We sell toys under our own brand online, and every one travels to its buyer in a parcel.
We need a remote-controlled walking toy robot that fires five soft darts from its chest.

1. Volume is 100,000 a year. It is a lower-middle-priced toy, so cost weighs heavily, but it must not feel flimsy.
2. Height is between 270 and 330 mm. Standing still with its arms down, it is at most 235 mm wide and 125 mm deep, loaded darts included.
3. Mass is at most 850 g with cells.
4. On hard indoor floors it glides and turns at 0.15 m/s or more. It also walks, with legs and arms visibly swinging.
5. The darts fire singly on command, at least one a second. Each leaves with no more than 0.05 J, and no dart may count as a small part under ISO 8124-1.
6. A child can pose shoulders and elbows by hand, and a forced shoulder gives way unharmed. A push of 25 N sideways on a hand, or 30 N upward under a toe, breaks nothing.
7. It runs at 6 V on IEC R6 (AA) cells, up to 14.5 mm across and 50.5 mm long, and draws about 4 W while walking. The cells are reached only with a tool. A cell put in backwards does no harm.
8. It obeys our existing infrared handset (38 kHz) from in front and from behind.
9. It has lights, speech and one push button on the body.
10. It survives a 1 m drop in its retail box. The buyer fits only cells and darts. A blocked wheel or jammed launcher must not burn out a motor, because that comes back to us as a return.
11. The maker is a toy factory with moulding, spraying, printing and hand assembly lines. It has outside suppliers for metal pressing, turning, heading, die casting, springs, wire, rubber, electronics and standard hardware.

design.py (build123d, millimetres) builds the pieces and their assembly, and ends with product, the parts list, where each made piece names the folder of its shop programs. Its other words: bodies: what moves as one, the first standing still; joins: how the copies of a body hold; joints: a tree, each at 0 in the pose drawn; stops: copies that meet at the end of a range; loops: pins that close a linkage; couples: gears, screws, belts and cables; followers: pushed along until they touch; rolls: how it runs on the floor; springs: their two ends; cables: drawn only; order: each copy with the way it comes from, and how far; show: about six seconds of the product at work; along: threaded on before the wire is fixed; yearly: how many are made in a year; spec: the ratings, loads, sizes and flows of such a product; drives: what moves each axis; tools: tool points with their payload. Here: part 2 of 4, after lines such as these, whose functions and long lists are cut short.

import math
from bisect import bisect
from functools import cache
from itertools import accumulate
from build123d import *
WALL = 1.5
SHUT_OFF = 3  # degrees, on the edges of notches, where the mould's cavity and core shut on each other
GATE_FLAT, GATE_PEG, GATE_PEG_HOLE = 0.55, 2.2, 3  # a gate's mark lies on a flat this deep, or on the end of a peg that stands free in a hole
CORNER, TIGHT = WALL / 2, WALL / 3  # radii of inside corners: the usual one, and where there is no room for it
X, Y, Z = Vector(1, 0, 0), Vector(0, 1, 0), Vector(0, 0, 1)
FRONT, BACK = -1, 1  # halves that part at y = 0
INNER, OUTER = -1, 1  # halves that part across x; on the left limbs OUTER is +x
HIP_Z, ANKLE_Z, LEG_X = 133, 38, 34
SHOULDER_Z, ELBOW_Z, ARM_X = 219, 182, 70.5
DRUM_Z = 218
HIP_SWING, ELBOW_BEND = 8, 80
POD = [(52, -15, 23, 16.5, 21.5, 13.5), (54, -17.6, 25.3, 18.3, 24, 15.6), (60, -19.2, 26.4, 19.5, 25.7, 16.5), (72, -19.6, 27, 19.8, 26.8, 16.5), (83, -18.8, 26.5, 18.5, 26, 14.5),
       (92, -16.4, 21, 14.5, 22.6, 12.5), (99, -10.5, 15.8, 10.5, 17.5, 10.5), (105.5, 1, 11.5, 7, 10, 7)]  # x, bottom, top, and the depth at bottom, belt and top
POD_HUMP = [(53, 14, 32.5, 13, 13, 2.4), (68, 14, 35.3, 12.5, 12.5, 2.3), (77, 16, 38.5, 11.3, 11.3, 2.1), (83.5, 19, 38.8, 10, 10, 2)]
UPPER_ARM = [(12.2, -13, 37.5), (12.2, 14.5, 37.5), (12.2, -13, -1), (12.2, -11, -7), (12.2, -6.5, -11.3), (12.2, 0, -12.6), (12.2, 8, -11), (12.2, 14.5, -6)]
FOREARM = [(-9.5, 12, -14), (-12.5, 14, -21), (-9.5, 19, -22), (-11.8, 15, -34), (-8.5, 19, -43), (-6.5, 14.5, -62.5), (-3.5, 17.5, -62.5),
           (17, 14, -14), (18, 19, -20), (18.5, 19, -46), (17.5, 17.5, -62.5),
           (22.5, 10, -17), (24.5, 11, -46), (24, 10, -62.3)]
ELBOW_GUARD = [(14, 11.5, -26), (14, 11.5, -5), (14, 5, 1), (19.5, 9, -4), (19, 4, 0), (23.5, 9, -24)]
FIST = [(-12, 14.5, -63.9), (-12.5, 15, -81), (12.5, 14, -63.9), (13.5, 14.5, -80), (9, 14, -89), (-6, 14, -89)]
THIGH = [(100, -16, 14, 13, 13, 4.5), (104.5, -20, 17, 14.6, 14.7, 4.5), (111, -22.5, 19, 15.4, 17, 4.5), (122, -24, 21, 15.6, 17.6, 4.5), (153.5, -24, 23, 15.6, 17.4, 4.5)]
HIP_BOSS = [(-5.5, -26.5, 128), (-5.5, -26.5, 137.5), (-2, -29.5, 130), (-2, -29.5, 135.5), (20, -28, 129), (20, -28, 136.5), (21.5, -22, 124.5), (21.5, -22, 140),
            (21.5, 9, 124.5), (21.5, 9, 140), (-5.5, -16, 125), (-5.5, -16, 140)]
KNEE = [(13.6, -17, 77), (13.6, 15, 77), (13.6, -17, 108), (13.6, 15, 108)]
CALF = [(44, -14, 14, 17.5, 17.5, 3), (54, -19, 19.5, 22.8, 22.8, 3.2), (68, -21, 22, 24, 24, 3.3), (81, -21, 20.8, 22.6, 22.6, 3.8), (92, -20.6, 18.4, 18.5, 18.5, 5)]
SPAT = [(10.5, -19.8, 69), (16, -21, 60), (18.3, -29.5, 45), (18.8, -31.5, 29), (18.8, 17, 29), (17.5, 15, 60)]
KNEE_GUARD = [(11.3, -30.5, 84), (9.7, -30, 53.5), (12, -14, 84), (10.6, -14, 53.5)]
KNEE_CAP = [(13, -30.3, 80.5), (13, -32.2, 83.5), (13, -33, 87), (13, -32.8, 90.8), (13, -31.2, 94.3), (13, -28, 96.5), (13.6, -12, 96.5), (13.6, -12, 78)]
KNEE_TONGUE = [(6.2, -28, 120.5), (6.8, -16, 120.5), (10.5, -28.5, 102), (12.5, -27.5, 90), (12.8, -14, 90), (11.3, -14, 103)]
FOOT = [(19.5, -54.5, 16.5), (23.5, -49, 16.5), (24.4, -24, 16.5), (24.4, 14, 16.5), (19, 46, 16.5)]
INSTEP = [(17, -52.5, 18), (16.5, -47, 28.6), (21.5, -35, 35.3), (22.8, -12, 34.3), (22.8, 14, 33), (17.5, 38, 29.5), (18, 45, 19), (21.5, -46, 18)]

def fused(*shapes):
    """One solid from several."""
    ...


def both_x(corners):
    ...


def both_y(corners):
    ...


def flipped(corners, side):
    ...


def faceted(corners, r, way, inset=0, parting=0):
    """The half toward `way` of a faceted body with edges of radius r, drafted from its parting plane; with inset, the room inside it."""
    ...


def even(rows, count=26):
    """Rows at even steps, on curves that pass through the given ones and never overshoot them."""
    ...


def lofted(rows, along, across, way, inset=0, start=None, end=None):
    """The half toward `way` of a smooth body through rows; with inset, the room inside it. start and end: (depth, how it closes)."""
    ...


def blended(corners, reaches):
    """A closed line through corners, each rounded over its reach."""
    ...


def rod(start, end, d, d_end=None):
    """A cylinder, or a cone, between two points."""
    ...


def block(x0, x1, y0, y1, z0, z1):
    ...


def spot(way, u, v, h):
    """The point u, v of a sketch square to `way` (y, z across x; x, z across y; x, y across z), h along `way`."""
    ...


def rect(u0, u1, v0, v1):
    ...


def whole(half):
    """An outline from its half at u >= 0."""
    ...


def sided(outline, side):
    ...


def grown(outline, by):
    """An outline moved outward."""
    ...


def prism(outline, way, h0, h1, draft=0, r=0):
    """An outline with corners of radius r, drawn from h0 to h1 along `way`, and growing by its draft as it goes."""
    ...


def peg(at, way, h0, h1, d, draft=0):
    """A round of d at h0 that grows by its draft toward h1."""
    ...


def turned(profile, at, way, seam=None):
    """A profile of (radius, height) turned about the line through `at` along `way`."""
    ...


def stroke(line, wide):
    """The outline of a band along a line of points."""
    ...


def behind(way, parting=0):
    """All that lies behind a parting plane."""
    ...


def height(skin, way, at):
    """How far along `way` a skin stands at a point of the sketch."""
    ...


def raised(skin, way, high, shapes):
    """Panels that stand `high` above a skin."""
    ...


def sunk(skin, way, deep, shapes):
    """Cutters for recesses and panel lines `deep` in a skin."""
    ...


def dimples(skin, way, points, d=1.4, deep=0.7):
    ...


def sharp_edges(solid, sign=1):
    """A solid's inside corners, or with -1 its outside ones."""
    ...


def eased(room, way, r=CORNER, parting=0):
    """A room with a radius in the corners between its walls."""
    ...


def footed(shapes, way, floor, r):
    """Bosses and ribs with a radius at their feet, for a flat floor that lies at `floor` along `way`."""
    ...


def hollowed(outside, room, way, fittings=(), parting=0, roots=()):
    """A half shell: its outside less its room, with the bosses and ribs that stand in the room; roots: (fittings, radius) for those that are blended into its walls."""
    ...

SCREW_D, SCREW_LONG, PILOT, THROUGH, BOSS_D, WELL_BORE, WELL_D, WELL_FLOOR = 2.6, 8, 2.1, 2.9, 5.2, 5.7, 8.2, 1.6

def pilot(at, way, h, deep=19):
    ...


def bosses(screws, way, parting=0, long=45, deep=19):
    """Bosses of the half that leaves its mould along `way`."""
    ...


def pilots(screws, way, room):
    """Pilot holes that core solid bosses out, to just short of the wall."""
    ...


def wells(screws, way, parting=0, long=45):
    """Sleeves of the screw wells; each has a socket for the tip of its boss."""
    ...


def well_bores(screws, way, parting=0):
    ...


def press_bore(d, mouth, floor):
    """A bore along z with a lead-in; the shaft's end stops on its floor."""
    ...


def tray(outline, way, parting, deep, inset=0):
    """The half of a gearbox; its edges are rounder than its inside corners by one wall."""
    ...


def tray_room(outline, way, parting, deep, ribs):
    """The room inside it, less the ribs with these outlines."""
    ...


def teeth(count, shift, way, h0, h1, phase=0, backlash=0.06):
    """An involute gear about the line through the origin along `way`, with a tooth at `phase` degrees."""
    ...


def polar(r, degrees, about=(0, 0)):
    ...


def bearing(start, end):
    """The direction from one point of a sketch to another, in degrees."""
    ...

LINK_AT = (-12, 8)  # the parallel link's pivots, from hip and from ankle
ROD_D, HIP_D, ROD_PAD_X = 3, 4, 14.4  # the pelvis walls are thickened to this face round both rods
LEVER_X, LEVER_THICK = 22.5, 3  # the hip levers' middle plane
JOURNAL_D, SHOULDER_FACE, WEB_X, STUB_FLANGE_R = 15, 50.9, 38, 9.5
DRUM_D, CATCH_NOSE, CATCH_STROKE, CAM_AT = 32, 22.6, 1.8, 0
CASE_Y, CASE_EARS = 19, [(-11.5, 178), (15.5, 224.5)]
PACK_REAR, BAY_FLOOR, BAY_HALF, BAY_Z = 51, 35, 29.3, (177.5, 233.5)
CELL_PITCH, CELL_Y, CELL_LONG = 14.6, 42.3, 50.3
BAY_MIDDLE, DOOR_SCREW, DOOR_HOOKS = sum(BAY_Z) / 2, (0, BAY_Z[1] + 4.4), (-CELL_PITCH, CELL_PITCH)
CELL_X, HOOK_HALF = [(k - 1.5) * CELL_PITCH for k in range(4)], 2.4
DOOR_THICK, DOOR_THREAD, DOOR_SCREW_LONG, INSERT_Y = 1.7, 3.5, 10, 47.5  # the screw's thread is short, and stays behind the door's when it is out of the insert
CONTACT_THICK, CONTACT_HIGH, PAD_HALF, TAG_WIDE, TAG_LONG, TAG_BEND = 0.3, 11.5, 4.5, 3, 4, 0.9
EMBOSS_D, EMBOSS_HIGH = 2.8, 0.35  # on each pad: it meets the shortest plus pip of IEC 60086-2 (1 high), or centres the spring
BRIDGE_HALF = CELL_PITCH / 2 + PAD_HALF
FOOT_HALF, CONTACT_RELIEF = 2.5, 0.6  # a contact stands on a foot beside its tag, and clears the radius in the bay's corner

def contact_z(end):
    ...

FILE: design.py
def make_battery_door(hole=3):
    """The hole is tapped M3, and keeps the waisted screw."""
    with BuildPart() as door:
        add(prism(whole([(31, BAY_Z[0] - 0.8), (31, BAY_Z[1] + 1.5), (6.4, BAY_Z[1] + 1.5), (4, DOOR_SCREW[1] + 3.7)]), Y, PACK_REAR, PACK_REAR + DOOR_THICK, -10, 1.5))
        for x in DOOR_HOOKS:
            add(prism([(47.8, BAY_Z[0] - 3), (49.3, BAY_Z[0] - 3), (49.3, BAY_Z[0] - 0.8), (52, BAY_Z[0] - 0.8), (52, BAY_Z[0] + 0.9), (47.8, BAY_Z[0] + 0.8)], X, x - HOOK_HALF, x + HOOK_HALF))
        add([prism(rect(-27, 27, z - 0.6, z + 0.6), Y, CELL_Y + 7.4, PACK_REAR + 0.5) for z in (BAY_MIDDLE - 12.5, BAY_MIDDLE + 12.5)])  # ribs on the cells
        add([peg(DOOR_SCREW, Y, 50, 54, hole), *(block(-9, 9, PACK_REAR + 1.3, 54, z, z + 1.2) for z in (223, 226, 229))], mode=Mode.SUBTRACT)
    return door.part


CELL_SPRING = dict(wire=0.4, outer=4.6, active_coils=3, free_length=8, fitted_length=round(contact_z(1) - contact_z(-1) - CONTACT_THICK - EMBOSS_HIGH - CELL_LONG, 2))  # 2.3 to 4 N on cells of 49.2 to 50.5


TAG_ROOT = -WALL + TAG_BEND - 0.05  # where the tag starts to turn behind the bay's floor
TAG_FLAT = TAG_ROOT - math.pi / 2 * (TAG_BEND + CONTACT_THICK / 2) - TAG_LONG  # and its end before it is turned
SOLDER_HOLE, HOLE_FROM_END = 1.3, 1.5


def contact_outline(half, tag_end):
    return whole([(TAG_WIDE / 2, tag_end), (TAG_WIDE / 2, 0), (FOOT_HALF, 0), (FOOT_HALF + CONTACT_RELIEF, CONTACT_RELIEF),
                  (half - 0.6, CONTACT_RELIEF), (half, CONTACT_RELIEF + 0.6), (half, CONTACT_HIGH)])


def contact_pads(half):
    """Where the cells' axes meet a contact."""
    return [(x, CELL_Y - BAY_FLOOR) for x in sorted({PAD_HALF - half, half - PAD_HALF})]


def contact_plate(half, tag_end):
    """A contact with its tag straight, and an emboss on each pad."""
    with BuildPart() as plate:
        with BuildSketch():
            Polygon(*contact_outline(half, tag_end), align=None)
        extrude(amount=CONTACT_THICK)
        for level, mode in ((CONTACT_THICK, Mode.ADD), (0, Mode.SUBTRACT)):
            add([peg(at, Z, level + EMBOSS_HIGH, level, EMBOSS_D, 45) for at in contact_pads(half)], mode=mode)
    return plate.part


def contact(half, hole=0):
    """A plate that stands on the bay's floor, with a tag that is turned over behind it."""
    with BuildPart() as plate:
        add(contact_plate(half, TAG_ROOT))
        end = plate.faces().sort_by(Axis.Y)[0]
        revolve(end, Axis((0, TAG_ROOT, CONTACT_THICK + TAG_BEND), -X), 90)
        extrude(plate.faces().sort_by(Axis.Z)[-1], TAG_LONG)
        if hole:
            add(peg((0, CONTACT_THICK + TAG_BEND + TAG_LONG - HOLE_FROM_END), Y, -3, 0, hole), mode=Mode.SUBTRACT)
    return plate.part


def make_bridge_contact():
    return contact(BRIDGE_HALF)


def make_end_contact():
    return contact(PAD_HALF, SOLDER_HOLE)


def make_cell_spring():
    return coil(**CELL_SPRING)


# ---------------------------------------------------------------- arms: the pod about the shoulder axis, the rest about the elbow
LENS_AT, LENS_WAY, LENS_D = Vector(87.8, 0, 28.6), Vector(math.cos(math.radians(16)), 0, math.sin(math.radians(16))), 17.6
POD_SCREWS, ARM_PEGS = [(62, 14, -4), (91, 6, -4)], (24.5, 33)
POD_BELT = [(55, 3.6), (83.5, 3.6), (86.5, 0.9), (98.5, 1.2)]  # a panel line, which steps under two small windows
POD_WINDOWS = [[(87.8, 3.6), (92.3, 3.6), (92.3, 6.8), (85, 6.8)], [(94.2, 3.6), (98.6, 3.8), (99.6, 6.8), (94.2, 6.8)]]
HUMP_LINES = [[(57.5, 29.6), (62, 30.4), (66, 29.6), (70, 27.9), (79, 27.6)], [(81.4, 27.8), (79.6, 36.4)]]
STUB_END, STUB_BORE, CLUTCH_X, CLUTCH_RING = 27.2, 8.4, 32, (12, 2)  # the ring slips at about 0.2 N m
STUB_COLLAR = [(JOURNAL_D / 2, SHOULDER_FACE + 0.4), (9, SHOULDER_FACE + 0.45), (15, 52.5), (15, 53)]  # the stub flares into the pod's wall
STUB_PAD = [(53.3, -15), (54, -8), (54, 8), (53.3, 17)]  # inside that wall, which carries the arm's bending moment
ARM_SEAT = {FRONT: 13.4, BACK: 14.9}  # the pod's faces against the upper arm
ARM_SCREWS = [(0.7, 28, 0), (0, 0, 6.9)]
TONGUE_HALF, TONGUE_R, PIVOT_D, ELBOW_RING, RING_GROOVE = 6.25, 10.8, 8, (8, 2), (11.3, 2.6)
FOREARM_SCREWS, FIST_SCREW = [(0, -34, 0), (10.8, -51, 0)], [(0, -79, 4)]
FIST_X, WRIST, FINGER_PITCH = 8.5, (8, 10), 7.6
FINGER = [(-10, 4.05, -94.5), (10.5, 4.05, -94), (13, 4.05, -82), (-13.5, 4.05, -84), (-13.5, 4.05, -90)]
THUMB = [(-16, -15, -79), (-16, -6, -79), (-16.5, -15, -87), (-16.5, -6, -87), (-11, -16.5, -72), (-11, -4, -72), (-8, -16.5, -90), (-8, -5, -90)]


@cache
def pod_skin(side, inset=0):
    middle, half, wires = (POD[0][0] + POD[-1][0]) / 2, (POD[-1][0] - POD[0][0]) / 2, []
    for x, low, high, *depths in even(POD, 16):
        inward, belt, band = (middle - x) / half, 5 + max(x - 90, 0) / 12, 0.06 * (high - low)
        low, high, (under, wide, over) = low + inset, high - inset, (depth - inset for depth in depths)
        corners = [(-1, low), (under, low + under / 25), (wide - 0.1, belt - band), (wide, belt + band), (over, high - over / 25), (-1, high)]
        r = (high - low) / 12 - inset / 6
        wires.append(blended([Vector(x + inward * (inset + h / 40), side * h, z) for h, z in corners], [0, r, 0, 0, r, 0]))
    return Solid.make_loft(wires)


@cache
def pod_hump(side, inset=0):
    return lofted(POD_HUMP, X, Z, Y * side, inset, (6, "dome"))


def pod_form(side, inset=0):
    return fused(pod_skin(side, inset), pod_hump(side, inset))


def pod_notches(side):
    """The bore of the stub, the seat of the lens and the way for the upper arm."""
    r = LENS_D / 2 + 0.1
    return [rod((20, 0, 0), (56, 0, 0), STUB_BORE),
            turned([(0, -11), (r - 0.6, -11), (r - 0.6, -2.9), (r + 1, -2.85), (r + 1, -1.4), (r, -1.35), (r, 3), (0, 3)], LENS_AT, LENS_WAY, -Y * side),
            prism(rect(ARM_X - 12.3, ARM_X + 12.3, -23, -15.6), Y * side, ARM_SEAT[side] + 0.25, -1, SHUT_OFF)]


def pod_half(side):
    way, groove = Y * side, CLUTCH_RING[0] / 2
    barrel = turned([(0, -7), (11.6, -7), (11.6, -1), (10.6, 0), (0, 0.2)], LENS_AT, LENS_WAY, -way)
    seat = prism([(p.X, p.Z) for h, v in rect(-3.9, -0.4, -11, 14) for p in [LENS_AT + LENS_WAY * h + LENS_WAY.cross(Y) * v]], way, -2, 30, 0.55)  # of the lens
    pegs = [peg((ARM_X, ELBOW_Z - SHOULDER_Z + z), way, 10.8, 30, 3.9, 0.5) for z in ARM_PEGS]
    pegs += [prism(rect(ARM_X - 0.9, ARM_X + 0.9, -21, -0.5), way, ARM_SEAT[side], 30, 0.55)]  # their rib bears on the upper arm
    j = JOURNAL_D / 2
    with BuildPart() as half:
        add(pod_form(side))
        add(barrel)
        add(turned([(0, STUB_END - 0.1), (j - 0.5, STUB_END), (j, STUB_END + 0.5), (j, CLUTCH_X - 1.35), (groove, CLUTCH_X - 1.3), (groove, CLUTCH_X + 1.3), (j, CLUTCH_X + 1.35),
                    (j, 47.1), (STUB_FLANGE_R, 47.2), (STUB_FLANGE_R, 48.8), (j, 48.9), *STUB_COLLAR, (0, 53)], (0, 0, 0), X, -way))  # hollow stub with its flange
        add(dimples(pod_hump(side), way, [(76.5, 33), (73.5, 30.6), (78, 29.6)], 1.6, 0.6), mode=Mode.SUBTRACT)
        add(sunk(pod_skin(side), way, 0.45, [prism(outline, way, 8, 40) for outline in (stroke(POD_BELT, 0.8), *POD_WINDOWS)]), mode=Mode.SUBTRACT)
        add(sunk(pod_hump(side), way, 0.4, [prism(stroke(line, 0.6), way, 2, 40) for line in HUMP_LINES]), mode=Mode.SUBTRACT)
        add(hollowed(half.part, pod_form(side, WALL) - seat, way, [*pegs, prism(STUB_PAD, way, 0, 30, 0.55), *(wells if side == BACK else bosses)(POD_SCREWS, way)]), mode=Mode.REPLACE)
        add(pod_notches(side) + well_bores(POD_SCREWS, way) * (side == BACK), mode=Mode.SUBTRACT)
    return half.part


@cache
def make_pod_front_left():
    return pod_half(FRONT)


@cache
def make_pod_back_left():
    return pod_half(BACK)


def make_shoulder_lens():
    r = LENS_D / 2
    with BuildPart() as lens:
        with BuildSketch(Plane.XZ):
            with BuildLine():
                Polyline((r - 0.05, 0.4), (r, -1.45), (r + 0.95, -1.5), (r + 0.95, -2.75), (r - 1.5, -2.8), (r - 1.55, -0.1))
                RadiusArc((r - 1.55, -0.1), (0, 3.2), -9.7)
                Line((0, 3.2), (0, 4.8))
                RadiusArc((0, 4.8), (r - 0.05, 0.4), 11)
            make_face()
        revolve(axis=Axis.Z)
        add(block(-r - 2, GATE_FLAT - r - 0.95, -5, 5, -3, -1), mode=Mode.SUBTRACT)
    return lens.part


SHOULDER_CRANK = 30


def make_shoulder_lever():
    face, bore = LEVER_X + LEVER_THICK / 2 + 0.6, JOURNAL_D + 0.3
    with BuildPart() as lever:
        add(peg((0, 0), X, face, face + 11.4, 19, -0.6))
        add([prism([(-6.5, -6), (-3.5, -SHOULDER_CRANK), (3.5, -SHOULDER_CRANK), (6.5, -6)], X, face, face + 2.6), peg((0, -SHOULDER_CRANK), X, face, face + 2.6, 7)])
        add(peg((0, -SHOULDER_CRANK), X, face - 3.8, face, 3.9, 0.6))  # runs in the hip lever's fork
        add([turned([(0, face + 2.3), (bore / 2, face + 2.3), (bore / 2 + 0.08, face + 10.7), (bore / 2 + 0.6, face + 11.5), (0, face + 11.5)], (0, 0, 0), X),
             peg((0, 0), X, face - 1, face + 3, STUB_BORE + 2)], mode=Mode.SUBTRACT)
    return lever.part


def upper_arm_form(side, inset=0):
    return faceted(both_x(UPPER_ARM), 2.4, X * side, inset)


def upper_arm_notches(side):
    """The fork's gap, whose edges stop the elbow, and the holes for the pod's pegs."""
    gap = prism([(-16, 8.4), (0, 8.4), (0, -4.9), (18, -4.9), (18, -15), (-16, -15)], X * side, TONGUE_HALF + 0.35, -1, SHUT_OFF)
    return [gap, *(rod((0, s * 10, z), (0, s * 17, z), 4.1) for z in ARM_PEGS for s in (1, -1))]


def upper_arm_half(side):
    way = X * side
    fittings = [peg((0, 0), way, TONGUE_HALF + 0.35, 14, 13.4, 0.6) - peg((0, 0), way, 15, 6, 10.7, 0.6)] + (wells(ARM_SCREWS[:1], way) if side == INNER else bosses(ARM_SCREWS[:1], way))
    with BuildPart() as half:
        add(upper_arm_form(side))
        add(prism(rect(-16, 17, 10.75, 11.25), way, -2, 15, 0.6) - upper_arm_form(side, 0.4), mode=Mode.SUBTRACT)  # panel line
        add(prism(stroke([(-7.5, 12), (-7.5, 22)], 0.6), way, 11.8, 14), mode=Mode.SUBTRACT)
        add(hollowed(half.part, upper_arm_form(side, WALL), way, fittings), mode=Mode.REPLACE)
        add(upper_arm_notches(side), mode=Mode.SUBTRACT)
        seat = ARM_SCREWS[1][2]
        if side == OUTER:  # the pivot
            add([turned([(0, 0.9 - seat), (PIVOT_D / 2 - 0.7, 0.9 - seat), (PIVOT_D / 2 - 0.08, 1.9 - seat), (PIVOT_D / 2 + 0.09, 11), (0, 11)], (0, 0, 0), way), peg((0, 0), way, -seat, 0, BOSS_D)])
            add(pilot((0, 0), way, -seat, 17.3), mode=Mode.SUBTRACT)
        else:
            add(wells(ARM_SCREWS[1:], way, 0, 11))
            add(well_bores(ARM_SCREWS, way), mode=Mode.SUBTRACT)
    return half.part


def make_upper_arm_body():
    return upper_arm_half(OUTER)


def make_upper_arm_cover():
    return upper_arm_half(INNER)


@cache
def forearm_facets(side, inset=0):
    return faceted(both_y(FOREARM), 3, X * side, inset, side * TONGUE_HALF)


def forearm_form(side, inset=0):
    if side == OUTER:
        return fused(forearm_facets(side, inset), faceted(both_y(ELBOW_GUARD), 2.3, X, inset, 13) - behind(X, 13 - inset / 2))
    neck = grown([(-10, 0), (-10, -19), (14.3, -19), (14.3, -5), (6, -5), (6, 0)], -inset)  # its front and its heel are the elbow's stops
    return fused(forearm_facets(side, inset), peg((0, 0), -X, TONGUE_HALF - inset, -TONGUE_HALF - 1, 2 * (TONGUE_R - inset) - 0.3, 0.6), prism(neck, -X, TONGUE_HALF - inset, -TONGUE_HALF - 1, 0.55))


def forearm_notches(side):
    wrist = prism(rect(-WRIST[1] - 0.15, WRIST[1] + 0.15, -66, -59), X * side, side * FIST_X + WRIST[0] + 0.15, side * TONGUE_HALF - 1, SHUT_OFF)
    return [wrist] + [prism(rect(-12.2, 12.2, -17.5, 4), X, 13, 5, SHUT_OFF)] * (side == OUTER)


def seam(skin, way, z, parting, reach):
    """A panel line across the front."""
    return sunk(skin, -Y, 0.4, [prism(rect(-25, -13, z - 0.25, z + 0.25), way, parting - 0.1, reach, 0.6)])


@cache
def forearm_inner():
    way, parting = -X, -TONGUE_HALF
    with BuildPart() as half:
        add(forearm_form(INNER))
        add([faceted([(x, y, z + dz) for x in (-6.5 + k, 7) for y in (-20.6, -16) for dz in (-1.7, 1.7)], 1.3, way, 0, parting) for k, z in enumerate((-29.5, -36, -42.5))])  # ribs
        add(seam(forearm_facets(INNER), way, -47, parting, 9), mode=Mode.SUBTRACT)
        add(hollowed(half.part, forearm_form(INNER, WALL), way, [*bosses(FOREARM_SCREWS, way, parting), peg((0, 0), way, parting, 7, 13.6, 0.6)], parting), mode=Mode.REPLACE)
        add([*forearm_notches(INNER), peg((0, 0), way, 7, parting - 1, PIVOT_D + 0.2, 0.5)], mode=Mode.SUBTRACT)
    return half.part


def ring_seat(more=0):
    """Open toward +x in both arms: the pivot comes from that side, and pushes the elbow ring on to its floor."""
    return peg((0, 0), X, TONGUE_HALF - RING_GROOVE[1] - more, TONGUE_HALF + 1, RING_GROOVE[0] + more)


def make_forearm_inner_left():
    with BuildPart() as half:
        add(forearm_inner())
        add(ring_seat(), mode=Mode.SUBTRACT)
    return half.part


@cache
def make_forearm_outer_left():
    way, parting, skin = X, TONGUE_HALF, forearm_facets(OUTER)
    with BuildPart() as half:
        add(forearm_form(OUTER))
        add(faceted([(x, y, z) for x in (7, 23.5) for y in (-18, -11.5) for z in (-23, -33)], 2.8, way, 0, parting))  # ram, with its rod, collar and tip
        add([faceted([(x, -14.75 + s * half, z) for x in (7, reach) for s in (1, -1) for z in ends], r, way, 0, parting)
             for half, reach, ends, r in ((1.7, 22.2, (-17.5, -25), 1.5), (3.7, 24, (-28.2, -30.4), 0.9), (1.9, 22.6, (-31, -41), 1.7))])
        add([faceted([(x, y + dy, z) for x in (7, 26) for dy in (-1.6, 1.6) for z in (-19, -37)], 1.3, way, 0, parting) for y in (-7, 7)])  # pipes
        add(raised(skin, way, 2.2, [prism([(-9.5, -58.5), (6.5, -58.5), (6.5, -44), (5, -42), (-7, -42), (-9.5, -44.5)], way, 29, 15, 3, 0.8)]))  # cuff plate
        add(seam(skin, way, -47, parting, 24), mode=Mode.SUBTRACT)
        add(hollowed(half.part, forearm_form(OUTER, WALL), way, wells(FOREARM_SCREWS, way, parting), parting), mode=Mode.REPLACE)
        add([*forearm_notches(OUTER), *well_bores(FOREARM_SCREWS, way, parting)], mode=Mode.SUBTRACT)
    return half.part


def fist_form(side, inset=0):
    way = X * side
    if inset:
        fingers = [faceted(both_y([(x, y + 1.5 * FINGER_PITCH, z) for x, y, z in FINGER]), 4.2, way, inset + 1.7)]
    else:
        fingers = [faceted(both_y(FINGER), 3.5, way).moved(Pos(0, (k - 1.5) * FINGER_PITCH, 0)) for k in range(4)]
    wrist = prism(rect(inset - WRIST[1], WRIST[1] - inset, -68, -58.8 + 3 * inset), way, WRIST[0] - inset, -1, 1)
    return fused(faceted(both_y(FIST), 4, way, inset), *fingers, wrist, *([faceted(THUMB, 4, way, inset)] if side == INNER else []))


def fist_half(side):
    way = X * side
    with BuildPart() as half:
        add(fist_form(side))
        add(prism(rect(-WRIST[1] - 1.7, WRIST[1] + 1.7, -60.7, -58.9), way, WRIST[0] + 1.7, -1, 0.6))  # flange
        add([turned([(0, 13), (5.4, 13), (5.3, 16.6), (4.7, 17.2), (0, 17.4)], (0, 0, -84), -Y), prism(rect(-16.2, -13, -80, -64.6), way, 3.2, -1, 1)])  # thumb joint and tendon
        if side == OUTER:
            add(peg(FIST_SCREW[0][:2], way, 15.6, 7, 8.8, 3))
            add([faceted([(x, y + dy, z) for x in (1, 14.2) for dy in (-1, 1) for z in (-66.5, -73)], 0.9, way) for y in (-7.5, -4.5, 4.5, 7.5)])  # vent ribs
        add(hollowed(half.part, fist_form(side, WALL), way, (wells if side == OUTER else bosses)(FIST_SCREW, way)), mode=Mode.REPLACE)
        if side == OUTER:
            add(well_bores(FIST_SCREW, way), mode=Mode.SUBTRACT)
    return half.part


@cache
def make_fist_back_left():
    return fist_half(OUTER)


@cache
def make_fist_palm_left():
    return fist_half(INNER)


# ---------------------------------------------------------------- legs, about the point of the floor under the hip
THIGH_SCREWS, SHIN_SCREWS = [(13, 133, -2), (9.5, 114, -2)], [(8, 72, 0), (8, 55, 0)]
LEVER_HALF, LEVER_SPIGOT, ROCKER_Z = 6, 6.4, 168
TAIL_LONG, TAIL_ROOT, TAIL_END, TAIL_PEG = 25, 3.6, 2, 4  # the hip lever's spring tail, and the two pegs that hold its end
LINK_PLAY, SLEEVE_D, SLEEVE_HALF = 0.1, 6.2, 11.5
KNEE_PEGS, BARREL_AT, BARREL_D = [(-8, 82.5), (6, 82.5)], (-10.5, 96.5), 14
KNEE_KNOB = [(17.5, y, z) for y in (5.5, 17.5) for z in (92, 103)]
KNEE_WING = [(12.5, -27.5, 90), (12.5, -27.5, 100), (17, -20.5, 90), (17, -20.5, 103), (17, -6, 90), (17, -6, 103)]
GUARD_SCREW = [(-28.2, 86.8, 0.8)]
PANEL_HALF, PANEL_Z = 5.2, (63.3, 79)
ANKLE_DISC, ANKLE_PIN, BOX_HALF = 17, 35, 9.4


def thigh_form(side, inset=0):
    way = X * side
    return fused(lofted(THIGH, Z, Y, way, inset, None, (19, "arch")), faceted(HIP_BOSS, 4.4, way, inset), faceted(both_x(KNEE), 2.4, way, inset), faceted(both_x(KNEE_KNOB), 4.6, way, inset))


def thigh_notches(side):
    """Ways for the parallel link below, and for lever and wires above."""
    link = prism(rect(-15.7, 10, 75, 80), X * side, 5, -1, SHUT_OFF)
    return [link] + [prism(rect(-LEVER_HALF - 3.2, LEVER_HALF + 3.2, 146.5, 158), -X, 18, -1, SHUT_OFF)] * (side == INNER)


def rod_arc(way, h0, h1, wide, draft=0):
    """A band along the arc that the link rod runs through in the thigh."""
    r, middle = math.hypot(*LINK_AT), bearing((0, 0), LINK_AT)
    reach = HIP_SWING - math.degrees(0.1 / r)

    def outline(h, width):
        with BuildSketch(Plane.YZ.offset(h * way.X)) as band:
            SlotArc(Edge.make_three_point_arc(*(polar(r, middle + k * reach, (0, HIP_Z)) for k in (-1, 0, 1))), width)
        return band.sketch.face().outer_wire()
    return Solid.make_loft([outline(h0, wide), outline(h1, wide + 2 * abs(h1 - h0) * math.tan(math.radians(draft)))], ruled=True)


def thigh_half(side):
    way, hip, lever = X * side, (0, HIP_Z), LEG_X - LEVER_X
    near, far, r = lever - LEVER_THICK / 2, lever + LEVER_THICK / 2 + 0.05, TAIL_PEG / 2
    if side == INNER:
        fittings = [*wells(THIGH_SCREWS, way), peg(hip, way, far, 20, 9), turned([(0, near), (LEVER_SPIGOT / 2 - 0.3, near), (LEVER_SPIGOT / 2, near + 0.3), (LEVER_SPIGOT / 2, far), (0, far)], (0, 0, HIP_Z), way),
                    *(turned([(0, near - 0.6), (r - 0.6, near - 0.6), (r, near + 0.4), (r, 20), (0, 20)], (0, s * (TAIL_END / 2 + r + 0.02), HIP_Z - TAIL_LONG), way) for s in (1, -1)),
                    rod_arc(way, SLEEVE_HALF + 0.3, 20, ROD_D + 3.4, 0.6)]  # a land round the slot, whose ends are the hip's stops
        holes = [*well_bores(THIGH_SCREWS, way), peg(hip, way, near - 1, 20, HIP_D + 0.12, 0.55), rod_arc(way, 11, 19, ROD_D + 0.2)]
    else:
        fittings = [*bosses(THIGH_SCREWS, way), peg(hip, way, 0.1 - near, 25, LEVER_SPIGOT + 1.2, 0.55) - peg(hip, way, 20, -11, HIP_D + 0.1, 0.55),
                    rod_arc(way, SLEEVE_HALF - 2, 20, SLEEVE_D + 2.9, 0.6) - rod_arc(way, LINK_ROD / 2 - LEG_X + 0.3, 9, SLEEVE_D + 0.4, 1)]  # a pocket that keeps the link's eye in line with the slot
        holes = []
    with BuildPart() as half:
        add(hollowed(thigh_form(side), thigh_form(side, WALL), way, fittings))
        add([*thigh_notches(side), *holes, *(peg(at, way, 11, 15, 4.1) for at in (*KNEE_PEGS, BARREL_AT))], mode=Mode.SUBTRACT)
    return half.part


@cache
def make_thigh_outer_left():
    return thigh_half(OUTER)


@cache
def make_thigh_inner_left():
    return thigh_half(INNER)


@cache
def calf(side, inset=0):
    return lofted(CALF, Z, Y, X * side, inset) - prism(rect(-30, 30, 88.5 - inset, 99), X * side, -2, 30, 1)


def panel_outline(side, more):
    return grown(sided([(-5, PANEL_Z[0] - 0.55), (PANEL_HALF, PANEL_Z[0]), (PANEL_HALF, PANEL_Z[1]), (-5, PANEL_Z[1] + 0.55)], side), more)


def shin_form(side, inset=0):
    way = X * side
    panel = prism(panel_outline(side, -0.1 - inset), -Y, 15, 32, 0, 0 if inset else 1.6)  # shows through the knee guard
    panel &= prism(rect(inset - 30.4, -10, 50, 90), way, PANEL_HALF + 1, -1, 1.5)
    parts = [calf(side, inset), panel]
    if inset == WALL:  # inside corners
        parts = [eased((part - behind(way, -0.2)).solid(), way) for part in parts]
    return fused(*parts, faceted(both_x(SPAT), 4, way, inset))


def spat_edge(side, reach):
    outline = [(-40, 33.5), (-20, 33.5), (-10, 31.5), (8, 31.5), (15, 33), (24, 33), (24, 20), (-40, 20)]  # 20 from the seam
    return prism(grown(outline, (20 - reach) * math.tan(math.radians(SHUT_OFF))), X * side, reach, -1, SHUT_OFF)


def shin_notches(side):
    return [prism(rect(-17.4, 15.4, 80, 95), X * side, 13.9, -1, SHUT_OFF)]


def shin_half(side):
    way, ankle, skin = X * side, (0, ANKLE_Z), calf(side)
    room, ribs = shin_form(side, WALL), [prism(rect(y - 0.8, y + 0.8, z - 4.5, z + 8), way, 13.95, 25, 0.55) for y, z in KNEE_PEGS]
    posts = wells(SHIN_SCREWS, way) if side == INNER else [peg((y, z), way, -seat, 45, BOSS_D, 0.6) for y, z, seat in SHIN_SCREWS]
    with BuildPart() as half:
        add(shin_form(side))
        add(sunk(skin, way, 0.5, [prism(stroke([(-15, 70), (-4, 71), (2, 80), (13, 80)], 0.9), way, 12, 30)]), mode=Mode.SUBTRACT)
        add(sunk(skin, way, 0.6, [prism([(-13, 59), (-9, 61.5), (-1, 53.5), (-5, 51)], way, 12, 30)]), mode=Mode.SUBTRACT)
        add(raised(skin, way, 0.3, [prism(stroke([(y - 1.5, z - 0.9), (y + 1.5, z + 0.9)], 1.1), way, 12, 30) for y, z in ((-9.4, 58.65), (-7.8, 57.05), (-6.2, 55.45), (-4.6, 53.85))]))  # ribs in the vent
        add(sunk(skin, way, 0.4, [prism(stroke([(-14.6, 71), (-15.4, 86.5)], 0.7), way, 12, 30)]), mode=Mode.SUBTRACT)
        add([prism(rect(-26, -15, 75.6, 76.4), way, 12.6, 30, 0.6) - calf(side, 0.5),
             prism(rect(-35, -9, 42.7, 43.3), way, -1, 30, 0.6) - faceted(both_x(SPAT), 4, way, 0.5)], mode=Mode.SUBTRACT)  # panel lines
        add(hollowed(half.part, room, way, ribs, roots=[(posts, CORNER)]), mode=Mode.REPLACE)
        add([*shin_notches(side), spat_edge(side, 26)], mode=Mode.SUBTRACT)
        add([peg(at, way, 11.5, height(skin, way, at) - WALL / 2, 3.9, 0.5) for at in KNEE_PEGS])  # stand on their ribs and reach into the thigh
        add(turned([(0, 17.2), (ANKLE_DISC / 2, 17.2), (ANKLE_DISC / 2 - 0.1, 20.6), (7.4, 21.6), (6, 21.6), (5.7, 21.1), (5, 21.1), (4.5, 21.7), (0, 21.8)], (0, 0, ANKLE_Z), way))
        add(peg(ankle, way, 19.6, 15, 13.2, 1), mode=Mode.SUBTRACT)
        add(footed([peg(ankle, way, BOX_HALF + 0.25, 19.9, 6.2, 0.9) - peg(ankle, way, ANKLE_PIN / 2 + 0.2, 9, ROD_D + 0.05, 0.55)], way, 19.6, CORNER))  # holds the ankle pin
        add(well_bores(SHIN_SCREWS, way) if side == INNER else pilots(SHIN_SCREWS, way, room), mode=Mode.SUBTRACT)
    return half.part


def make_shin_body():
    return shin_half(OUTER)


def make_shin_cover():
    return shin_half(INNER)


def guard_form(inset=0):
    plates = [faceted(both_x(corners), 2.2, X, inset) for corners in (KNEE_GUARD, KNEE_CAP, KNEE_TONGUE, KNEE_WING)[:3 if inset > 1 else 4]]
    return fused(*plates, peg(BARREL_AT, X, 21.7 - inset, 0, BARREL_D - 0.4 - 2 * inset, 0.6))


def guard_notches():
    """Room for thigh and shin, and the window for the shin's panel."""
    back = [(-28.8, 50), (-24.6, 60), (-21.8, 67), (-21.7, 86), (-20, 90), (-20, 102), (-23.2, 111), (-25, 123), (5, 123), (5, 50)]
    window = prism(panel_outline(OUTER, 0.05), -Y, 22, 36, 0, 1.75) & prism(rect(-34, -20, 50, 90), X, PANEL_HALF + 1, -1, SHUT_OFF)
    return [prism(back, X, 15.1, -1, SHUT_OFF), window]

def knee_guard_half(side):
    """Drawn toward +x; the inner half has the screw's well."""
    y, z = BARREL_AT
    with BuildPart() as half:
        add(guard_form())
        add(prism([(-31.3, 55.5), (-31.3, 59.8), (-29, 59.8), (-29, 55.5)], X, 3.4, -1, 3))  # tab under the window
        add(hollowed(half.part, guard_form(WALL), X, wells(GUARD_SCREW, X) if side == INNER else bosses(GUARD_SCREW, X, deep=9.5)), mode=Mode.REPLACE)
        add([*guard_notches(), turned([(3.4, 21.2), (4.6, 21.2), (4.9, 22), (3.1, 22)], spot(X, y, z, 0), X), *well_bores(GUARD_SCREW * (side == INNER), X)], mode=Mode.SUBTRACT)
        add([peg(BARREL_AT, X, 12, 20.4, 3.9, 0.5), prism(rect(y - 5.7, y + 5.7, z - 0.7, z + 0.7), X, 13.95, 20.4, 0.55)])  # peg in the thigh, and its rib
    return half.part


def make_knee_guard_outer():
    return knee_guard_half(OUTER)


def make_parallel_link():
    long, bore = HIP_Z - ANKLE_Z, (ROD_D + LINK_PLAY) / 2
    with BuildPart() as link:
        with BuildSketch():
            Polygon(*rect(-2.2, 3.8, 0, long), align=None)
            with Locations((0, 0), (0, long)):
                Circle(3.8)
        extrude(amount=1.3, both=True)
        for way in (Z, -Z):
            add([*(prism(rect(x, x + 1.4, 7, long - 3.6), way, 4, 1, 0.6) for x in (-2.1, 2.3)), peg((0, long), way, SLEEVE_HALF, 1, SLEEVE_D, 0.6)])  # flanges, and the sleeve that centres it in the thigh
            add(prism(rect(-0.7, 2.3, 9, long - 6), way, 4, 0.75, -0.6), mode=Mode.SUBTRACT)  # the web is thinner than the eyes
            add([peg((0, 0), way, 0, 2, 2 * bore), turned([(0, 0), (bore, 0), (bore + 0.1, SLEEVE_HALF - 1.5), (bore + 0.7, SLEEVE_HALF), (0, SLEEVE_HALF)], (0, long, 0), way)], mode=Mode.SUBTRACT)
    return link.part


BALL_D, FORK_END = 4, 61


def make_hip_lever():
    """Its tail is the overload spring: at about 0.5 N m the thigh has gone to its stop, and the rocker's ball bears 15 N."""
    pin = SHOULDER_Z - SHOULDER_CRANK - HIP_Z
    with BuildPart() as lever:
        with BuildSketch() as outline:
            Circle(LEVER_HALF)
            Polygon(*whole([(LEVER_HALF, 0), (LEVER_HALF, 25), (4.8, 45), (4.6, FORK_END)]), align=None)
            Polygon(*whole([(TAIL_END / 2, -TAIL_LONG - 2), (TAIL_END / 2, 2 - TAIL_LONG), (TAIL_ROOT / 2, -5)]), align=None)
            fillet([outline.vertices().sort_by_distance((s * TAIL_ROOT / 2, -LEVER_HALF))[0] for s in (1, -1)], 1.5)
            Circle((LEVER_SPIGOT + 0.1) / 2, mode=Mode.SUBTRACT)
            with Locations((0, ROCKER_Z - HIP_Z + 0.2)):
                RectangleRounded(BALL_D + 0.2, BALL_D + 1.2, 1, mode=Mode.SUBTRACT)
            with Locations((0, pin + 4.5)):
                SlotCenterToCenter(10, 4.2, rotation=90, mode=Mode.SUBTRACT)
        extrude(amount=LEVER_THICK / 2, both=True)
    return lever.part


POST_D, ROCKER_HUB = 5, 4


def make_hip_block():  # carries the rocker; a light press holds both hip rods until the thighs close their ends
    seat, rods, end = ROCKER_Z - HIP_Z - ROCKER_HUB / 2, (((0, 0), HIP_D), (LINK_AT, ROD_D)), ROD_PAD_X - 0.5
    with BuildPart() as body:
        add(prism([(-15.2, 6), (-2, -3.4), (3.2, -2), (3.2, seat - 0.1), (-3.2, seat - 0.1), (-14, 11.4)], X, -1.25, 1.25))
        for way in (X, -X):
            add([peg(at, way, end, 0, d + 3, 0.8) for at, d in rods])
            add([turned([(0, 0), (r - 0.025, 0), (r - 0.025, 2.2), (r + 0.05, 2.8), (r + 0.14, end - 0.5), (r + 0.5, end), (0, end)], (0, *at), way) for at, d in rods for r in [d / 2]], mode=Mode.SUBTRACT)
        add(turned([(0, seat - 1.6), (3.5, seat - 1.5), (3.5, seat - 0.1), (POST_D / 2, seat - 0.05), (POST_D / 2, seat + ROCKER_HUB), (POST_D / 2 - 0.5, seat + ROCKER_HUB + 0.5),
                    (0, seat + ROCKER_HUB + 0.5)], (0, 0, 0), Z))
    return body.part


def make_rocker():
    with BuildPart() as rocker:
        with BuildSketch():
            Polygon(*whole([(3, -4.9), (LEVER_X - 2.5, -1.35), (LEVER_X, -1.35), (LEVER_X, 1.35), (LEVER_X - 2.5, 1.35), (3, 4.9)]), align=None)
        extrude(amount=1.4, both=True)
        add([peg((0, 0), way, ROCKER_HUB / 2, 0, POST_D + 3.6, 1) for way in (Z, -Z)])
        with Locations((LEVER_X, 0, 0), (-LEVER_X, 0, 0)):
            Sphere(BALL_D / 2)
        Cylinder((POST_D + 0.2) / 2, 8, mode=Mode.SUBTRACT)
    return rocker.part


def steel_rod(d, long):
    with BuildPart() as piece:
        Cylinder(d / 2, long)
        chamfer(piece.edges().filter_by(GeomType.CIRCLE), d / 10)
    return piece.part


HIP_SHAFT, LINK_ROD, AXLE_LONG, PIN_D = 107, 94, 30, 2


def make_hip_shaft():
    return steel_rod(HIP_D, HIP_SHAFT)


def make_link_rod():
    return steel_rod(ROD_D, LINK_ROD)


# ---------------------------------------------------------------- feet
SOLE_Z, SOLE_FLOOR, SOLE_TOP, HEEL_LIP = 1.8, 3, 9, 12.5
SOLE = whole([(20.3, -55.4), (24.6, -49.4), (25.5, -24), (25.5, 14.2), (19.9, 47)])
HEEL_SKID, HEEL_GAP, WIRE_GRIP = 0.7, 4.6, (-30, 23.5)
FOOT_FLAP = [(25, -41, 17), (24.9, -27, 26.5), (24.9, -8, 27), (25.1, -5, 17), (18, -41, 17), (18, -27, 26.5), (18, -6, 27)]
TOE_PAD = [(10, -53.8, 17), (17.5, -53.6, 17), (10, -48, 29.3), (17, -47.6, 29), (10, -41, 33), (19.3, -41, 32.8)]
TREAD = rect(-8.6, 8.6, -45.6, -36.2)
TREAD_PEG, TREAD_PEG_END = (0, -43), 28
FOOT_SCREWS = [(s * x, y, 0.8) for s in (1, -1) for x, y in ((15.5, -43), (19.8, 4))]
MODULE = 0.5
MOTOR_TEETH, CROWN_TEETH, CROWN_PINION, COMPOUND_TEETH, COMPOUND_PINION, AXLE_TEETH = 8, 32, 8, 36, 10, 33
FOOT_RATIO = CROWN_TEETH / MOTOR_TEETH * COMPOUND_TEETH / CROWN_PINION * AXLE_TEETH / COMPOUND_PINION
SHIFT = 0.4  # of the pinions' teeth; the wheels' are shifted back by as much
WHEEL_D, WHEEL_X, TYRE_WIDE, RIM_D, ROLLER_D = 24, 9.8, 5, 19, 8
CROWN_AT, AXLE_AT, ROLLER_AT, MOTOR_FRONT = (6.5, 15.5), (27, WHEEL_D / 2), (-48.5, ROLLER_D / 2), -9
SPAN_1, SPAN_2 = MODULE * (CROWN_PINION + COMPOUND_TEETH) / 2, MODULE * (COMPOUND_PINION + AXLE_TEETH) / 2
SPAN = math.dist(CROWN_AT, AXLE_AT)
COMPOUND_AT = polar(SPAN_1, bearing(CROWN_AT, AXLE_AT) + math.degrees(math.acos((SPAN_1 ** 2 + SPAN ** 2 - SPAN_2 ** 2) / (2 * SPAN_1 * SPAN))), CROWN_AT)
BOX_WALL, BOX_CORNER, BOX_TOP = 1.2, 0.6, 28.4
GEARBOX = [(-35.3, SOLE_FLOOR + 0.2), (37.7, SOLE_FLOOR + 0.2), (37.7, 17), (27, 26.3), (21.5, BOX_TOP), (12.8, BOX_TOP), (12.8, 36), (4, 43.5), (-7, 51.6), (-17.8, 51.6), (-17.8, BOX_TOP), (-35.3, BOX_TOP)]
GEARBOX_SCREWS = [(-10.3, 33.5, 0), (5.5, 31, 0)]
MOTOR_D, MOTOR_FLATS, MOTOR_LONG, MOTOR_BOSS, MOTOR_SHAFT = 20.1, 15.1, 25, 6.1, 9  # size 130
CROWN_FACE, CROWN_TIP, CROWN_BACK = (7.8, 8.8), 1.68, 4.3  # radii of its teeth; their tips and its back from the motor's axis. Its rim runs clear of the compound gear's hub
PINION_SEAT, GEAR_SEAT, GEAR_X, COLLAR_D = 5.2, 2.4, (-6.2, -3.9), 3.4  # the pinion from the motor's face; the axle's step, its gear and its collar


@cache
def instep(inset=0):
    return faceted(both_x(INSTEP), 2.4, Z, inset, SOLE_TOP)


def foot_form(inset=0):
    return fused(faceted(both_x(FOOT), 2.2, Z, inset, SOLE_TOP), instep(inset))


def foot_openings():
    """The well in which the shin swings, and the scallops under the ankle discs."""
    return [prism(rect(-19.7, 19.7, -32.7, 18.6), Z, 27.6, 45, SHUT_OFF, 1.5), prism([(-33.6, 45), (-32.9, 33.2), (-20.5, 33.2), (-9, 27.6), (9, 27.6), (15.5, 32.6), (17.5, 32.6), (18.2, 45)], X, -30, 30)]


def make_foot_shell():
    skin, (roller, _) = instep(), ROLLER_AT
    ribs = [*(prism(rect(s * 5, s * 9, -34.9, -33.7), Z, BOX_TOP + 0.2, 40, 0.6) for s in (1, -1)), prism(rect(-8, 8, 20, 21.2), Z, BOX_TOP + 0.2, 40, 0.6),  # hold the gearbox down
            *(prism(rect(s * 21, s * 24, 3.4, 4.6), Z, SOLE_TOP + 1, 33, 0.55) for s in (1, -1)),
            *(prism(rect(s * 4.6, s * 7.6, roller - 0.75, roller + 0.75), Z, ROLLER_D / 2 + 1.05, 35, 0.55) for s in (1, -1))]  # and the roller's pin
    with BuildPart() as foot:
        add(foot_form())
        add([faceted(flipped(corners, s), 1.2, Z, 0, SOLE_TOP) for corners in (FOOT_FLAP, TOE_PAD) for s in (1, -1)])
        add([turned([(0, 29), (1.7, 29), (1.6, 32), (0.9, 32.6), (0, 32.7)], (s * 13.6, -44, 0), Z) for s in (1, -1)])  # studs
        add(sunk(skin, Z, 0.5, [prism(TREAD, Z, 25, 45), *(prism(sided(stroke([(10.2, -40.4), (10.2, -38), (14.5, -34.4)], 0.7), s), Z, 25, 45) for s in (1, -1))]), mode=Mode.SUBTRACT)
        add(hollowed(foot.part, foot_form(WALL), Z, [*bosses(FOOT_SCREWS, Z, SOLE_TOP, 25, 17), *ribs], SOLE_TOP), mode=Mode.REPLACE)
        add([*foot_openings(), peg(TREAD_PEG, Z, TREAD_PEG_END - 1, 35, GATE_PEG_HOLE), *(prism(rect(s * 24, s * 27, -3.4, -0.8), Z, 8, 20, 1) for s in (1, -1))], mode=Mode.SUBTRACT)
    return foot.part


def make_tread():
    skin, (x0, y0), (x1, y1) = instep(), TREAD[0], TREAD[2]
    with BuildPart() as tread:
        add(raised(skin, Z, 0.9, [prism(grown(TREAD, -0.15), Z, 25, 45)]))
        add(raised(skin, Z, 1.9, [prism(rect(x0 + 0.5, x1 - 0.5, y, y + 1.3), Z, 25, 45) for y in (y0 + 0.5 + 2.35 * k for k in range(4))]))
        add(skin.moved(Pos(0, 0, -0.45)), mode=Mode.SUBTRACT)
        add(peg(TREAD_PEG, Z, TREAD_PEG_END, height(skin, Z, TREAD_PEG) + 0.2, GATE_PEG, 1))
    return tread.part


def make_sole():
    way, parting, (roller, pin) = -Z, -SOLE_TOP, ROLLER_AT
    fences = [*(prism(rect(s * (BOX_HALF + 0.15), s * (BOX_HALF + 1.35), y0, y1), Z, 7.5, 2, 0.6) for s in (1, -1) for y0, y1 in ((-33, -20), (-8, 10))),
              *(prism(rect(-7, 7, y, y + 1.2), Z, 6.5, 2, 0.6) for y in (GEARBOX[0][0] - 1.5, GEARBOX[1][0] + 0.3)),
              *(prism(rect(s * 4.2, s * 9.4, roller - 2.4, roller + 2.4), Z, 7, 2, 0.6) for s in (1, -1))]
    room = eased(prism(grown(SOLE, -WALL), Z, SOLE_TOP + 2, SOLE_FLOOR, -1.5, 3.2), way, CORNER, parting)
    with BuildPart() as sole:
        add(prism(SOLE, Z, SOLE_TOP + 1, SOLE_Z, -1.5, 5))
        add(hollowed(sole.part, room, way, footed([*wells(FOOT_SCREWS, way, parting, 8), *fences], way, -SOLE_FLOOR, BOX_CORNER), parting), mode=Mode.REPLACE)
        add(block(-8.15, 8.15, roller - 1.08, roller + 1.08, pin - 1, 8), mode=Mode.SUBTRACT)  # seats of the roller's pin
        heel = fused(*(prism(grown(SOLE, 0.5), Z, SOLE_TOP, z, -1.5, 3.6) for z in (HEEL_LIP, SOLE_TOP - 2.5))) & block(-30, 30, -0.6, 50, 0, 20)
        add(heel - prism(grown(SOLE, -0.7), Z, SOLE_TOP, 14, 1, 2.4) - prism(grown(SOLE, -1.1), Z, 0, SOLE_TOP, 0, 3.8))  # a lip round the heel
        add(prism(rect(-HEEL_GAP / 2, HEEL_GAP / 2, 45.8, 49), Z, SOLE_TOP, HEEL_LIP + 1, SHUT_OFF), mode=Mode.SUBTRACT)  # room for the foot shell's gate mark
        add(prism(rect(-13, 13, 44.6, 46.4), Z, HEEL_SKID, SOLE_Z + 0.5, 3))  # catches it before it tips back
        add(well_bores(FOOT_SCREWS, way, parting), mode=Mode.SUBTRACT)
        add([prism(rect(-3.9, 3.9, roller - 4.5, roller + 4.5), Z, 0, 3.5), *(prism(rect(s * (WHEEL_X - 0.4), s * (WHEEL_X + TYRE_WIDE + 0.5), AXLE_AT[0] - 8.8, AXLE_AT[0] + 8.8), Z, 0, 3.5) for s in (1, -1)),
             *(prism(rect(s * 25.2, s * 27, -3.4, -0.8), Z, SOLE_TOP + 1, 0, 1.5) for s in (1, -1))], mode=Mode.SUBTRACT)
    return sole.part


def motor_room(at, way, flat):
    """What a 130 motor needs behind its front face, with its flats toward `flat`."""
    frame = Plane(at, x_dir=way.cross(flat), z_dir=way).location
    can = peg((0, 0), Z, 0.05, -MOTOR_LONG - 0.1, MOTOR_D + 0.1) & block(-11, 11, -MOTOR_FLATS / 2 - 0.05, MOTOR_FLATS / 2 + 0.05, -30, 1)
    return fused(can, peg((0, 0), Z, -1, 2, MOTOR_BOSS + 0.1)).moved(frame)


def gearbox_notches(side):
    way, (_, z) = X * side, CROWN_AT
    notches = [prism(rect(-37, -33.5, z - 8, z + 8), way, 3.4, -1, SHUT_OFF), prism(rect(-16.1, -6.4, 48, 53), way, 1.8, -1, SHUT_OFF)]  # terminals, link
    return notches + [prism(rect(AXLE_AT[0] - 5.5, AXLE_AT[0] + 5.5, 2, 6), way, 7, -1, SHUT_OFF)] * (side == INNER)  # axle gear


def gearbox_half(side):
    way, (_, z), link = X * side, CROWN_AT, (LINK_AT[0], ANKLE_Z + LINK_AT[1])
    ends = {OUTER: (CROWN_BACK + 0.03, 4.8, 4.8), INNER: (3.37, 6.55, 7.25)}[side]  # where the gears' bosses end
    fittings = [*(wells if side == INNER else bosses)(GEARBOX_SCREWS, way), peg((0, ANKLE_Z), way, 0, 9, 6.2, 0.6), peg(link, way, 1.5, 9, 6, 0.6),
                *(peg(at, way, end, 9, 4.4, 0.6) for at, end in zip((CROWN_AT, COMPOUND_AT, AXLE_AT), ends))]
    fittings += [peg((CROWN_AT[0] - CROWN_FACE[0], z), way, CROWN_BACK + 0.08, 9, 2.4, 0.6)] * (side == OUTER)  # backs the crown gear at its mesh
    cradle = [rect(y, y + 1.2, 4, BOX_TOP - 1) for y in (MOTOR_FRONT + 0.1, MOTOR_FRONT - 6, MOTOR_FRONT - 17)]  # of the motor
    with BuildPart() as half:
        add(hollowed(tray(GEARBOX, way, 0, BOX_HALF), tray_room(GEARBOX, way, 0, BOX_HALF, cradle), way, footed(fittings, way, BOX_HALF - BOX_WALL, BOX_CORNER)))
        add([motor_room((0, MOTOR_FRONT, z), Y, X), *gearbox_notches(side), peg((0, ANKLE_Z), way, BOX_HALF + 0.1, -1, ROD_D + 0.1, 0.55), peg(AXLE_AT, way, 0, 10, PIN_D + 0.2),
             *(peg(at, way, 0, 8.1, PIN_D + 0.03) for at in (CROWN_AT, COMPOUND_AT)), peg(link, way, 8.1, 0, ROD_D + 0.01, 0.55)], mode=Mode.SUBTRACT)
        add(prism(rect(MOTOR_FRONT - 15, MOTOR_FRONT - 6.8, z - 8.5, z + 8.5), way, BOX_HALF + 0.5, BOX_HALF - BOX_WALL - 0.5, 1, 1.5), mode=Mode.SUBTRACT)  # vents the motor
        add([peg(polar(2.2, a, WIRE_GRIP), way, BOX_HALF + 3, BOX_HALF - 0.5, 2.4, 1) for a in (90, 270)])  # the motor's leads are glued between these
        if side == INNER:
            add(well_bores(GEARBOX_SCREWS, way), mode=Mode.SUBTRACT)
    return half.part


def make_gearbox_case():
    return gearbox_half(OUTER)


def make_gearbox_cover():
    return gearbox_half(INNER)


def meshing(phase, count, other, toward):
    """The phase of a gear that lies `toward` degrees from a gear of this phase, and meshes with it."""
    return toward + 180 + 180 / other - (phase - toward) * count / other


COMPOUND_PHASE = meshing(0, CROWN_PINION, COMPOUND_TEETH, bearing(CROWN_AT, COMPOUND_AT))
AXLE_PHASE = meshing(COMPOUND_PHASE, COMPOUND_PINION, AXLE_TEETH, bearing(COMPOUND_AT, AXLE_AT))


def make_motor_pinion():
    with BuildPart() as pinion:
        add(teeth(MOTOR_TEETH, SHIFT, Z, 0, MOTOR_SHAFT - PINION_SEAT + 0.9))
        add(press_bore(PIN_D - 0.04, 0, MOTOR_SHAFT - PINION_SEAT), mode=Mode.SUBTRACT)
    return pinion.part


def crown_tooth(r):
    """The section at radius r of a crown tooth: a rack that rolls on the motor's pinion there."""
    pitch, rolling = MODULE * MOTOR_TEETH / 2, r * MOTOR_TEETH / CROWN_TEETH
    standard, angle = math.radians(20), math.acos(pitch * math.cos(math.radians(20)) / rolling)
    pinion = 2 * rolling * ((math.pi / 2 + 2 * SHIFT * math.tan(standard)) / MOTOR_TEETH + math.tan(standard) - standard - math.tan(angle) + angle)
    half = lambda h: (2 * math.pi * rolling / MOTOR_TEETH - pinion - 0.06) / 2 + (h - rolling) * math.tan(angle)
    return Wire.make_polygon([(r, s * half(h), h) for s, h in ((-1, CROWN_TIP), (1, CROWN_TIP), (1, 2.9), (-1, 2.9))])


def make_crown_gear():
    tooth = Solid.make_loft([crown_tooth(r) for r in CROWN_FACE], ruled=True)
    with BuildPart() as gear:
        add(turned([(0, -0.35), (3.2, -0.35), (3.3, 2.8), (CROWN_FACE[1] + 0.08, 2.8), (CROWN_FACE[1] + 0.08, CROWN_BACK), (0, CROWN_BACK)], (0, 0, 0), Z))
        with PolarLocations(0, CROWN_TEETH, 180 / CROWN_TEETH):
            add(tooth)
        add(teeth(CROWN_PINION, SHIFT, Z, -3.2, -0.35))
        Cylinder(PIN_D / 2 + 0.04, 12, mode=Mode.SUBTRACT)
    return gear.part


def make_compound_gear():
    with BuildPart() as gear:
        add([teeth(COMPOUND_TEETH, -SHIFT, Z, -3, -0.6), teeth(COMPOUND_PINION, SHIFT, Z, -6.3, -3), peg((0, 0), Z, -0.6, 4.6, 3.8, -0.5)])
        Cylinder(PIN_D / 2 + 0.06, 14, mode=Mode.SUBTRACT)
    return gear.part


def make_axle_gear():
    with BuildPart() as gear:
        add(teeth(AXLE_TEETH, -SHIFT, Z, *GEAR_X))
        add(press_bore(GEAR_SEAT - 0.03, GEAR_X[0], 0), mode=Mode.SUBTRACT)
    return gear.part


def axle_profile():
    """The gear passes over the wheel's knurl, and is pressed on its step against the collar."""
    r, half, (collar, step) = PIN_D / 2, AXLE_LONG / 2, GEAR_X
    return [(0, -half), (r - 0.2, -half), (r, 0.2 - half), (r, collar - 0.8), (COLLAR_D / 2, collar - 0.8), (COLLAR_D / 2, collar), (GEAR_SEAT / 2, collar), (GEAR_SEAT / 2, step), (r, step + 0.4),
            (r, half - 0.2), (r - 0.2, half), (0, half)]


def make_axle():
    with BuildPart() as axle:
        add(turned(axle_profile(), (0, 0, 0), Z))
    return axle.part


def make_wheel():
    r, floor = RIM_D / 2, AXLE_LONG / 2 - WHEEL_X
    with BuildPart() as wheel:
        add(turned([(0, 0), (r + 0.9, 0), (r + 0.9, 1), (r, 1), (r - 0.04, TYRE_WIDE - 0.4), (r - 0.4, TYRE_WIDE), (r - 1.4, TYRE_WIDE), (r - 1.5, 1.5), (2.6, 1.5), (2.5, floor + 1.2),
                    (0, floor + 1.2)], (0, 0, 0), Z))
        add(press_bore(PIN_D - 0.03, 0, floor), mode=Mode.SUBTRACT)
    return wheel.part


def make_tyre():
    with BuildPart() as tyre:
        with BuildSketch(Plane.XZ):
            Polygon(*rect(RIM_D / 2 - 0.2, WHEEL_D / 2, 1, TYRE_WIDE), align=None)
        revolve(axis=Axis.Z)
        fillet(tyre.edges().filter_by(GeomType.CIRCLE).group_by(SortBy.RADIUS)[-1], 0.7)
    return tyre.part


def make_roller():
    with BuildPart() as roller:
        Cylinder(ROLLER_D / 2, 7)
        fillet(roller.edges().filter_by(GeomType.CIRCLE), 1)
        Cylinder(PIN_D / 2 + 0.08, 8, mode=Mode.SUBTRACT)
    return roller.part


# ---------------------------------------------------------------- launcher, about the drum's axis
DARTS, DART_R = 5, 9.5
BARRELS = [180 + 360 / DARTS * k for k in range(DARTS)]  # degrees from +x toward +z
DRUM_FACE, CATCH_Y, CATCH_THICK, FLANGE_R, BARREL_END = -41, -20.5, 2.6, 19.8, 6
DART_D, NECK_D, NECK_LONG, DART_TAIL, DART_TIP = 5.2, 3.4, 4.5, 8.5, -57.5  # 66 long: it stands out of the small-parts cylinder of ISO 8124-1, whose diagonal is 65.3
DART_CONE = 1.8  # length of the shoulder that opens the catch and that the plunger pushes on
CATCH_HALF, CATCH_WINDOW, CATCH_LUG = 3.9, (15, 20.6), 16.2
PLUNGER_D, PLUNGER_Y, PLUNGER_STOP, PLUNGER_THICK, BARREL_BORE = 6.8, -6.5, -18.7, 4, 7.05
DRUM_TEETH, DRUM_PINION, WORM_TEETH, WORM_D = 84, 10, 36, 6
DRUM_RATIO = WORM_TEETH * DRUM_TEETH / DRUM_PINION
PINION_AT = polar(MODULE * (DRUM_TEETH + DRUM_PINION) / 2, -102, (0, DRUM_Z))
WORM_X, WORM_MOTOR_Z, WORM_Z = PINION_AT[0] + (MODULE * WORM_TEETH + WORM_D) / 2, 185, (187.5, 199.5)
CASE_HALF, SPINDLE_D = 9.4, 9
CASE_BACKING = CASE_Y + CASE_HALF + 0.05  # the tops of the torso's ribs behind the case
CASE = [(-4.9, 158.6), (19.1, 158.6), (19.1, 214), (7, 226), (-7, 226), (-16.5, 216), (-16.5, 188), (-12, 183.5), (-4.9, 183.5)]
CASE_SCREWS = [(12, 206.5, 0), (-9.3, 210.3, 0)]
SPACERS = [polar(17.6, a + 180 / DARTS) for a in BARRELS]
DOWELS, DOWEL_D, DOWEL_HOLE, DOWEL_SLOT = (SPACERS[0], SPACERS[2]), 2, 2.15, 0.4  # one stands in a round hole of the drum, the other in a slot that points at the first


def make_drum():
    r, back = DRUM_D / 2, CATCH_Y - CATCH_THICK - 0.2
    with BuildPart() as drum:
        add(turned([(0, DRUM_FACE), (r - 1.7, DRUM_FACE), (r - 1.4, -44.6), (r - 0.2, -44.6), (r, -25), (FLANGE_R, -25), (FLANGE_R, back), (r - 1.5, back), (r - 1.7, DRUM_FACE + WALL), (0, DRUM_FACE + WALL)], (0, 0, 0), Y))
        fillet([edge for edge in sharp_edges(drum.part) if abs(edge.radius - r) < 0.01], TIGHT)  # at the flange
        add([*(peg(polar(DART_R, a), Y, back, DRUM_FACE + 1, DART_D + 2.3, 0.55) for a in BARRELS), peg((0, 0), Y, back, DRUM_FACE + 1, 8, 0.55)])
        add([*(peg(polar(DART_R, a), Y, back + 0.1, DRUM_FACE - 1, DART_D + 0.25, 0.55) for a in BARRELS), peg(DOWELS[0], Y, -26, back + 1, DOWEL_HOLE),
             peg((0, 0), Y, back - WELL_FLOOR, DRUM_FACE - 1, 5.3, 0.55), peg((0, 0), Y, -26, back + 1, THROUGH)], mode=Mode.SUBTRACT)
        with BuildSketch(Plane.XZ.offset(-back)):
            with Locations(DOWELS[1]):
                SlotCenterToCenter(DOWEL_SLOT, DOWEL_HOLE, rotation=bearing(*DOWELS))
        extrude(amount=2.5, mode=Mode.SUBTRACT)
    return drum.part
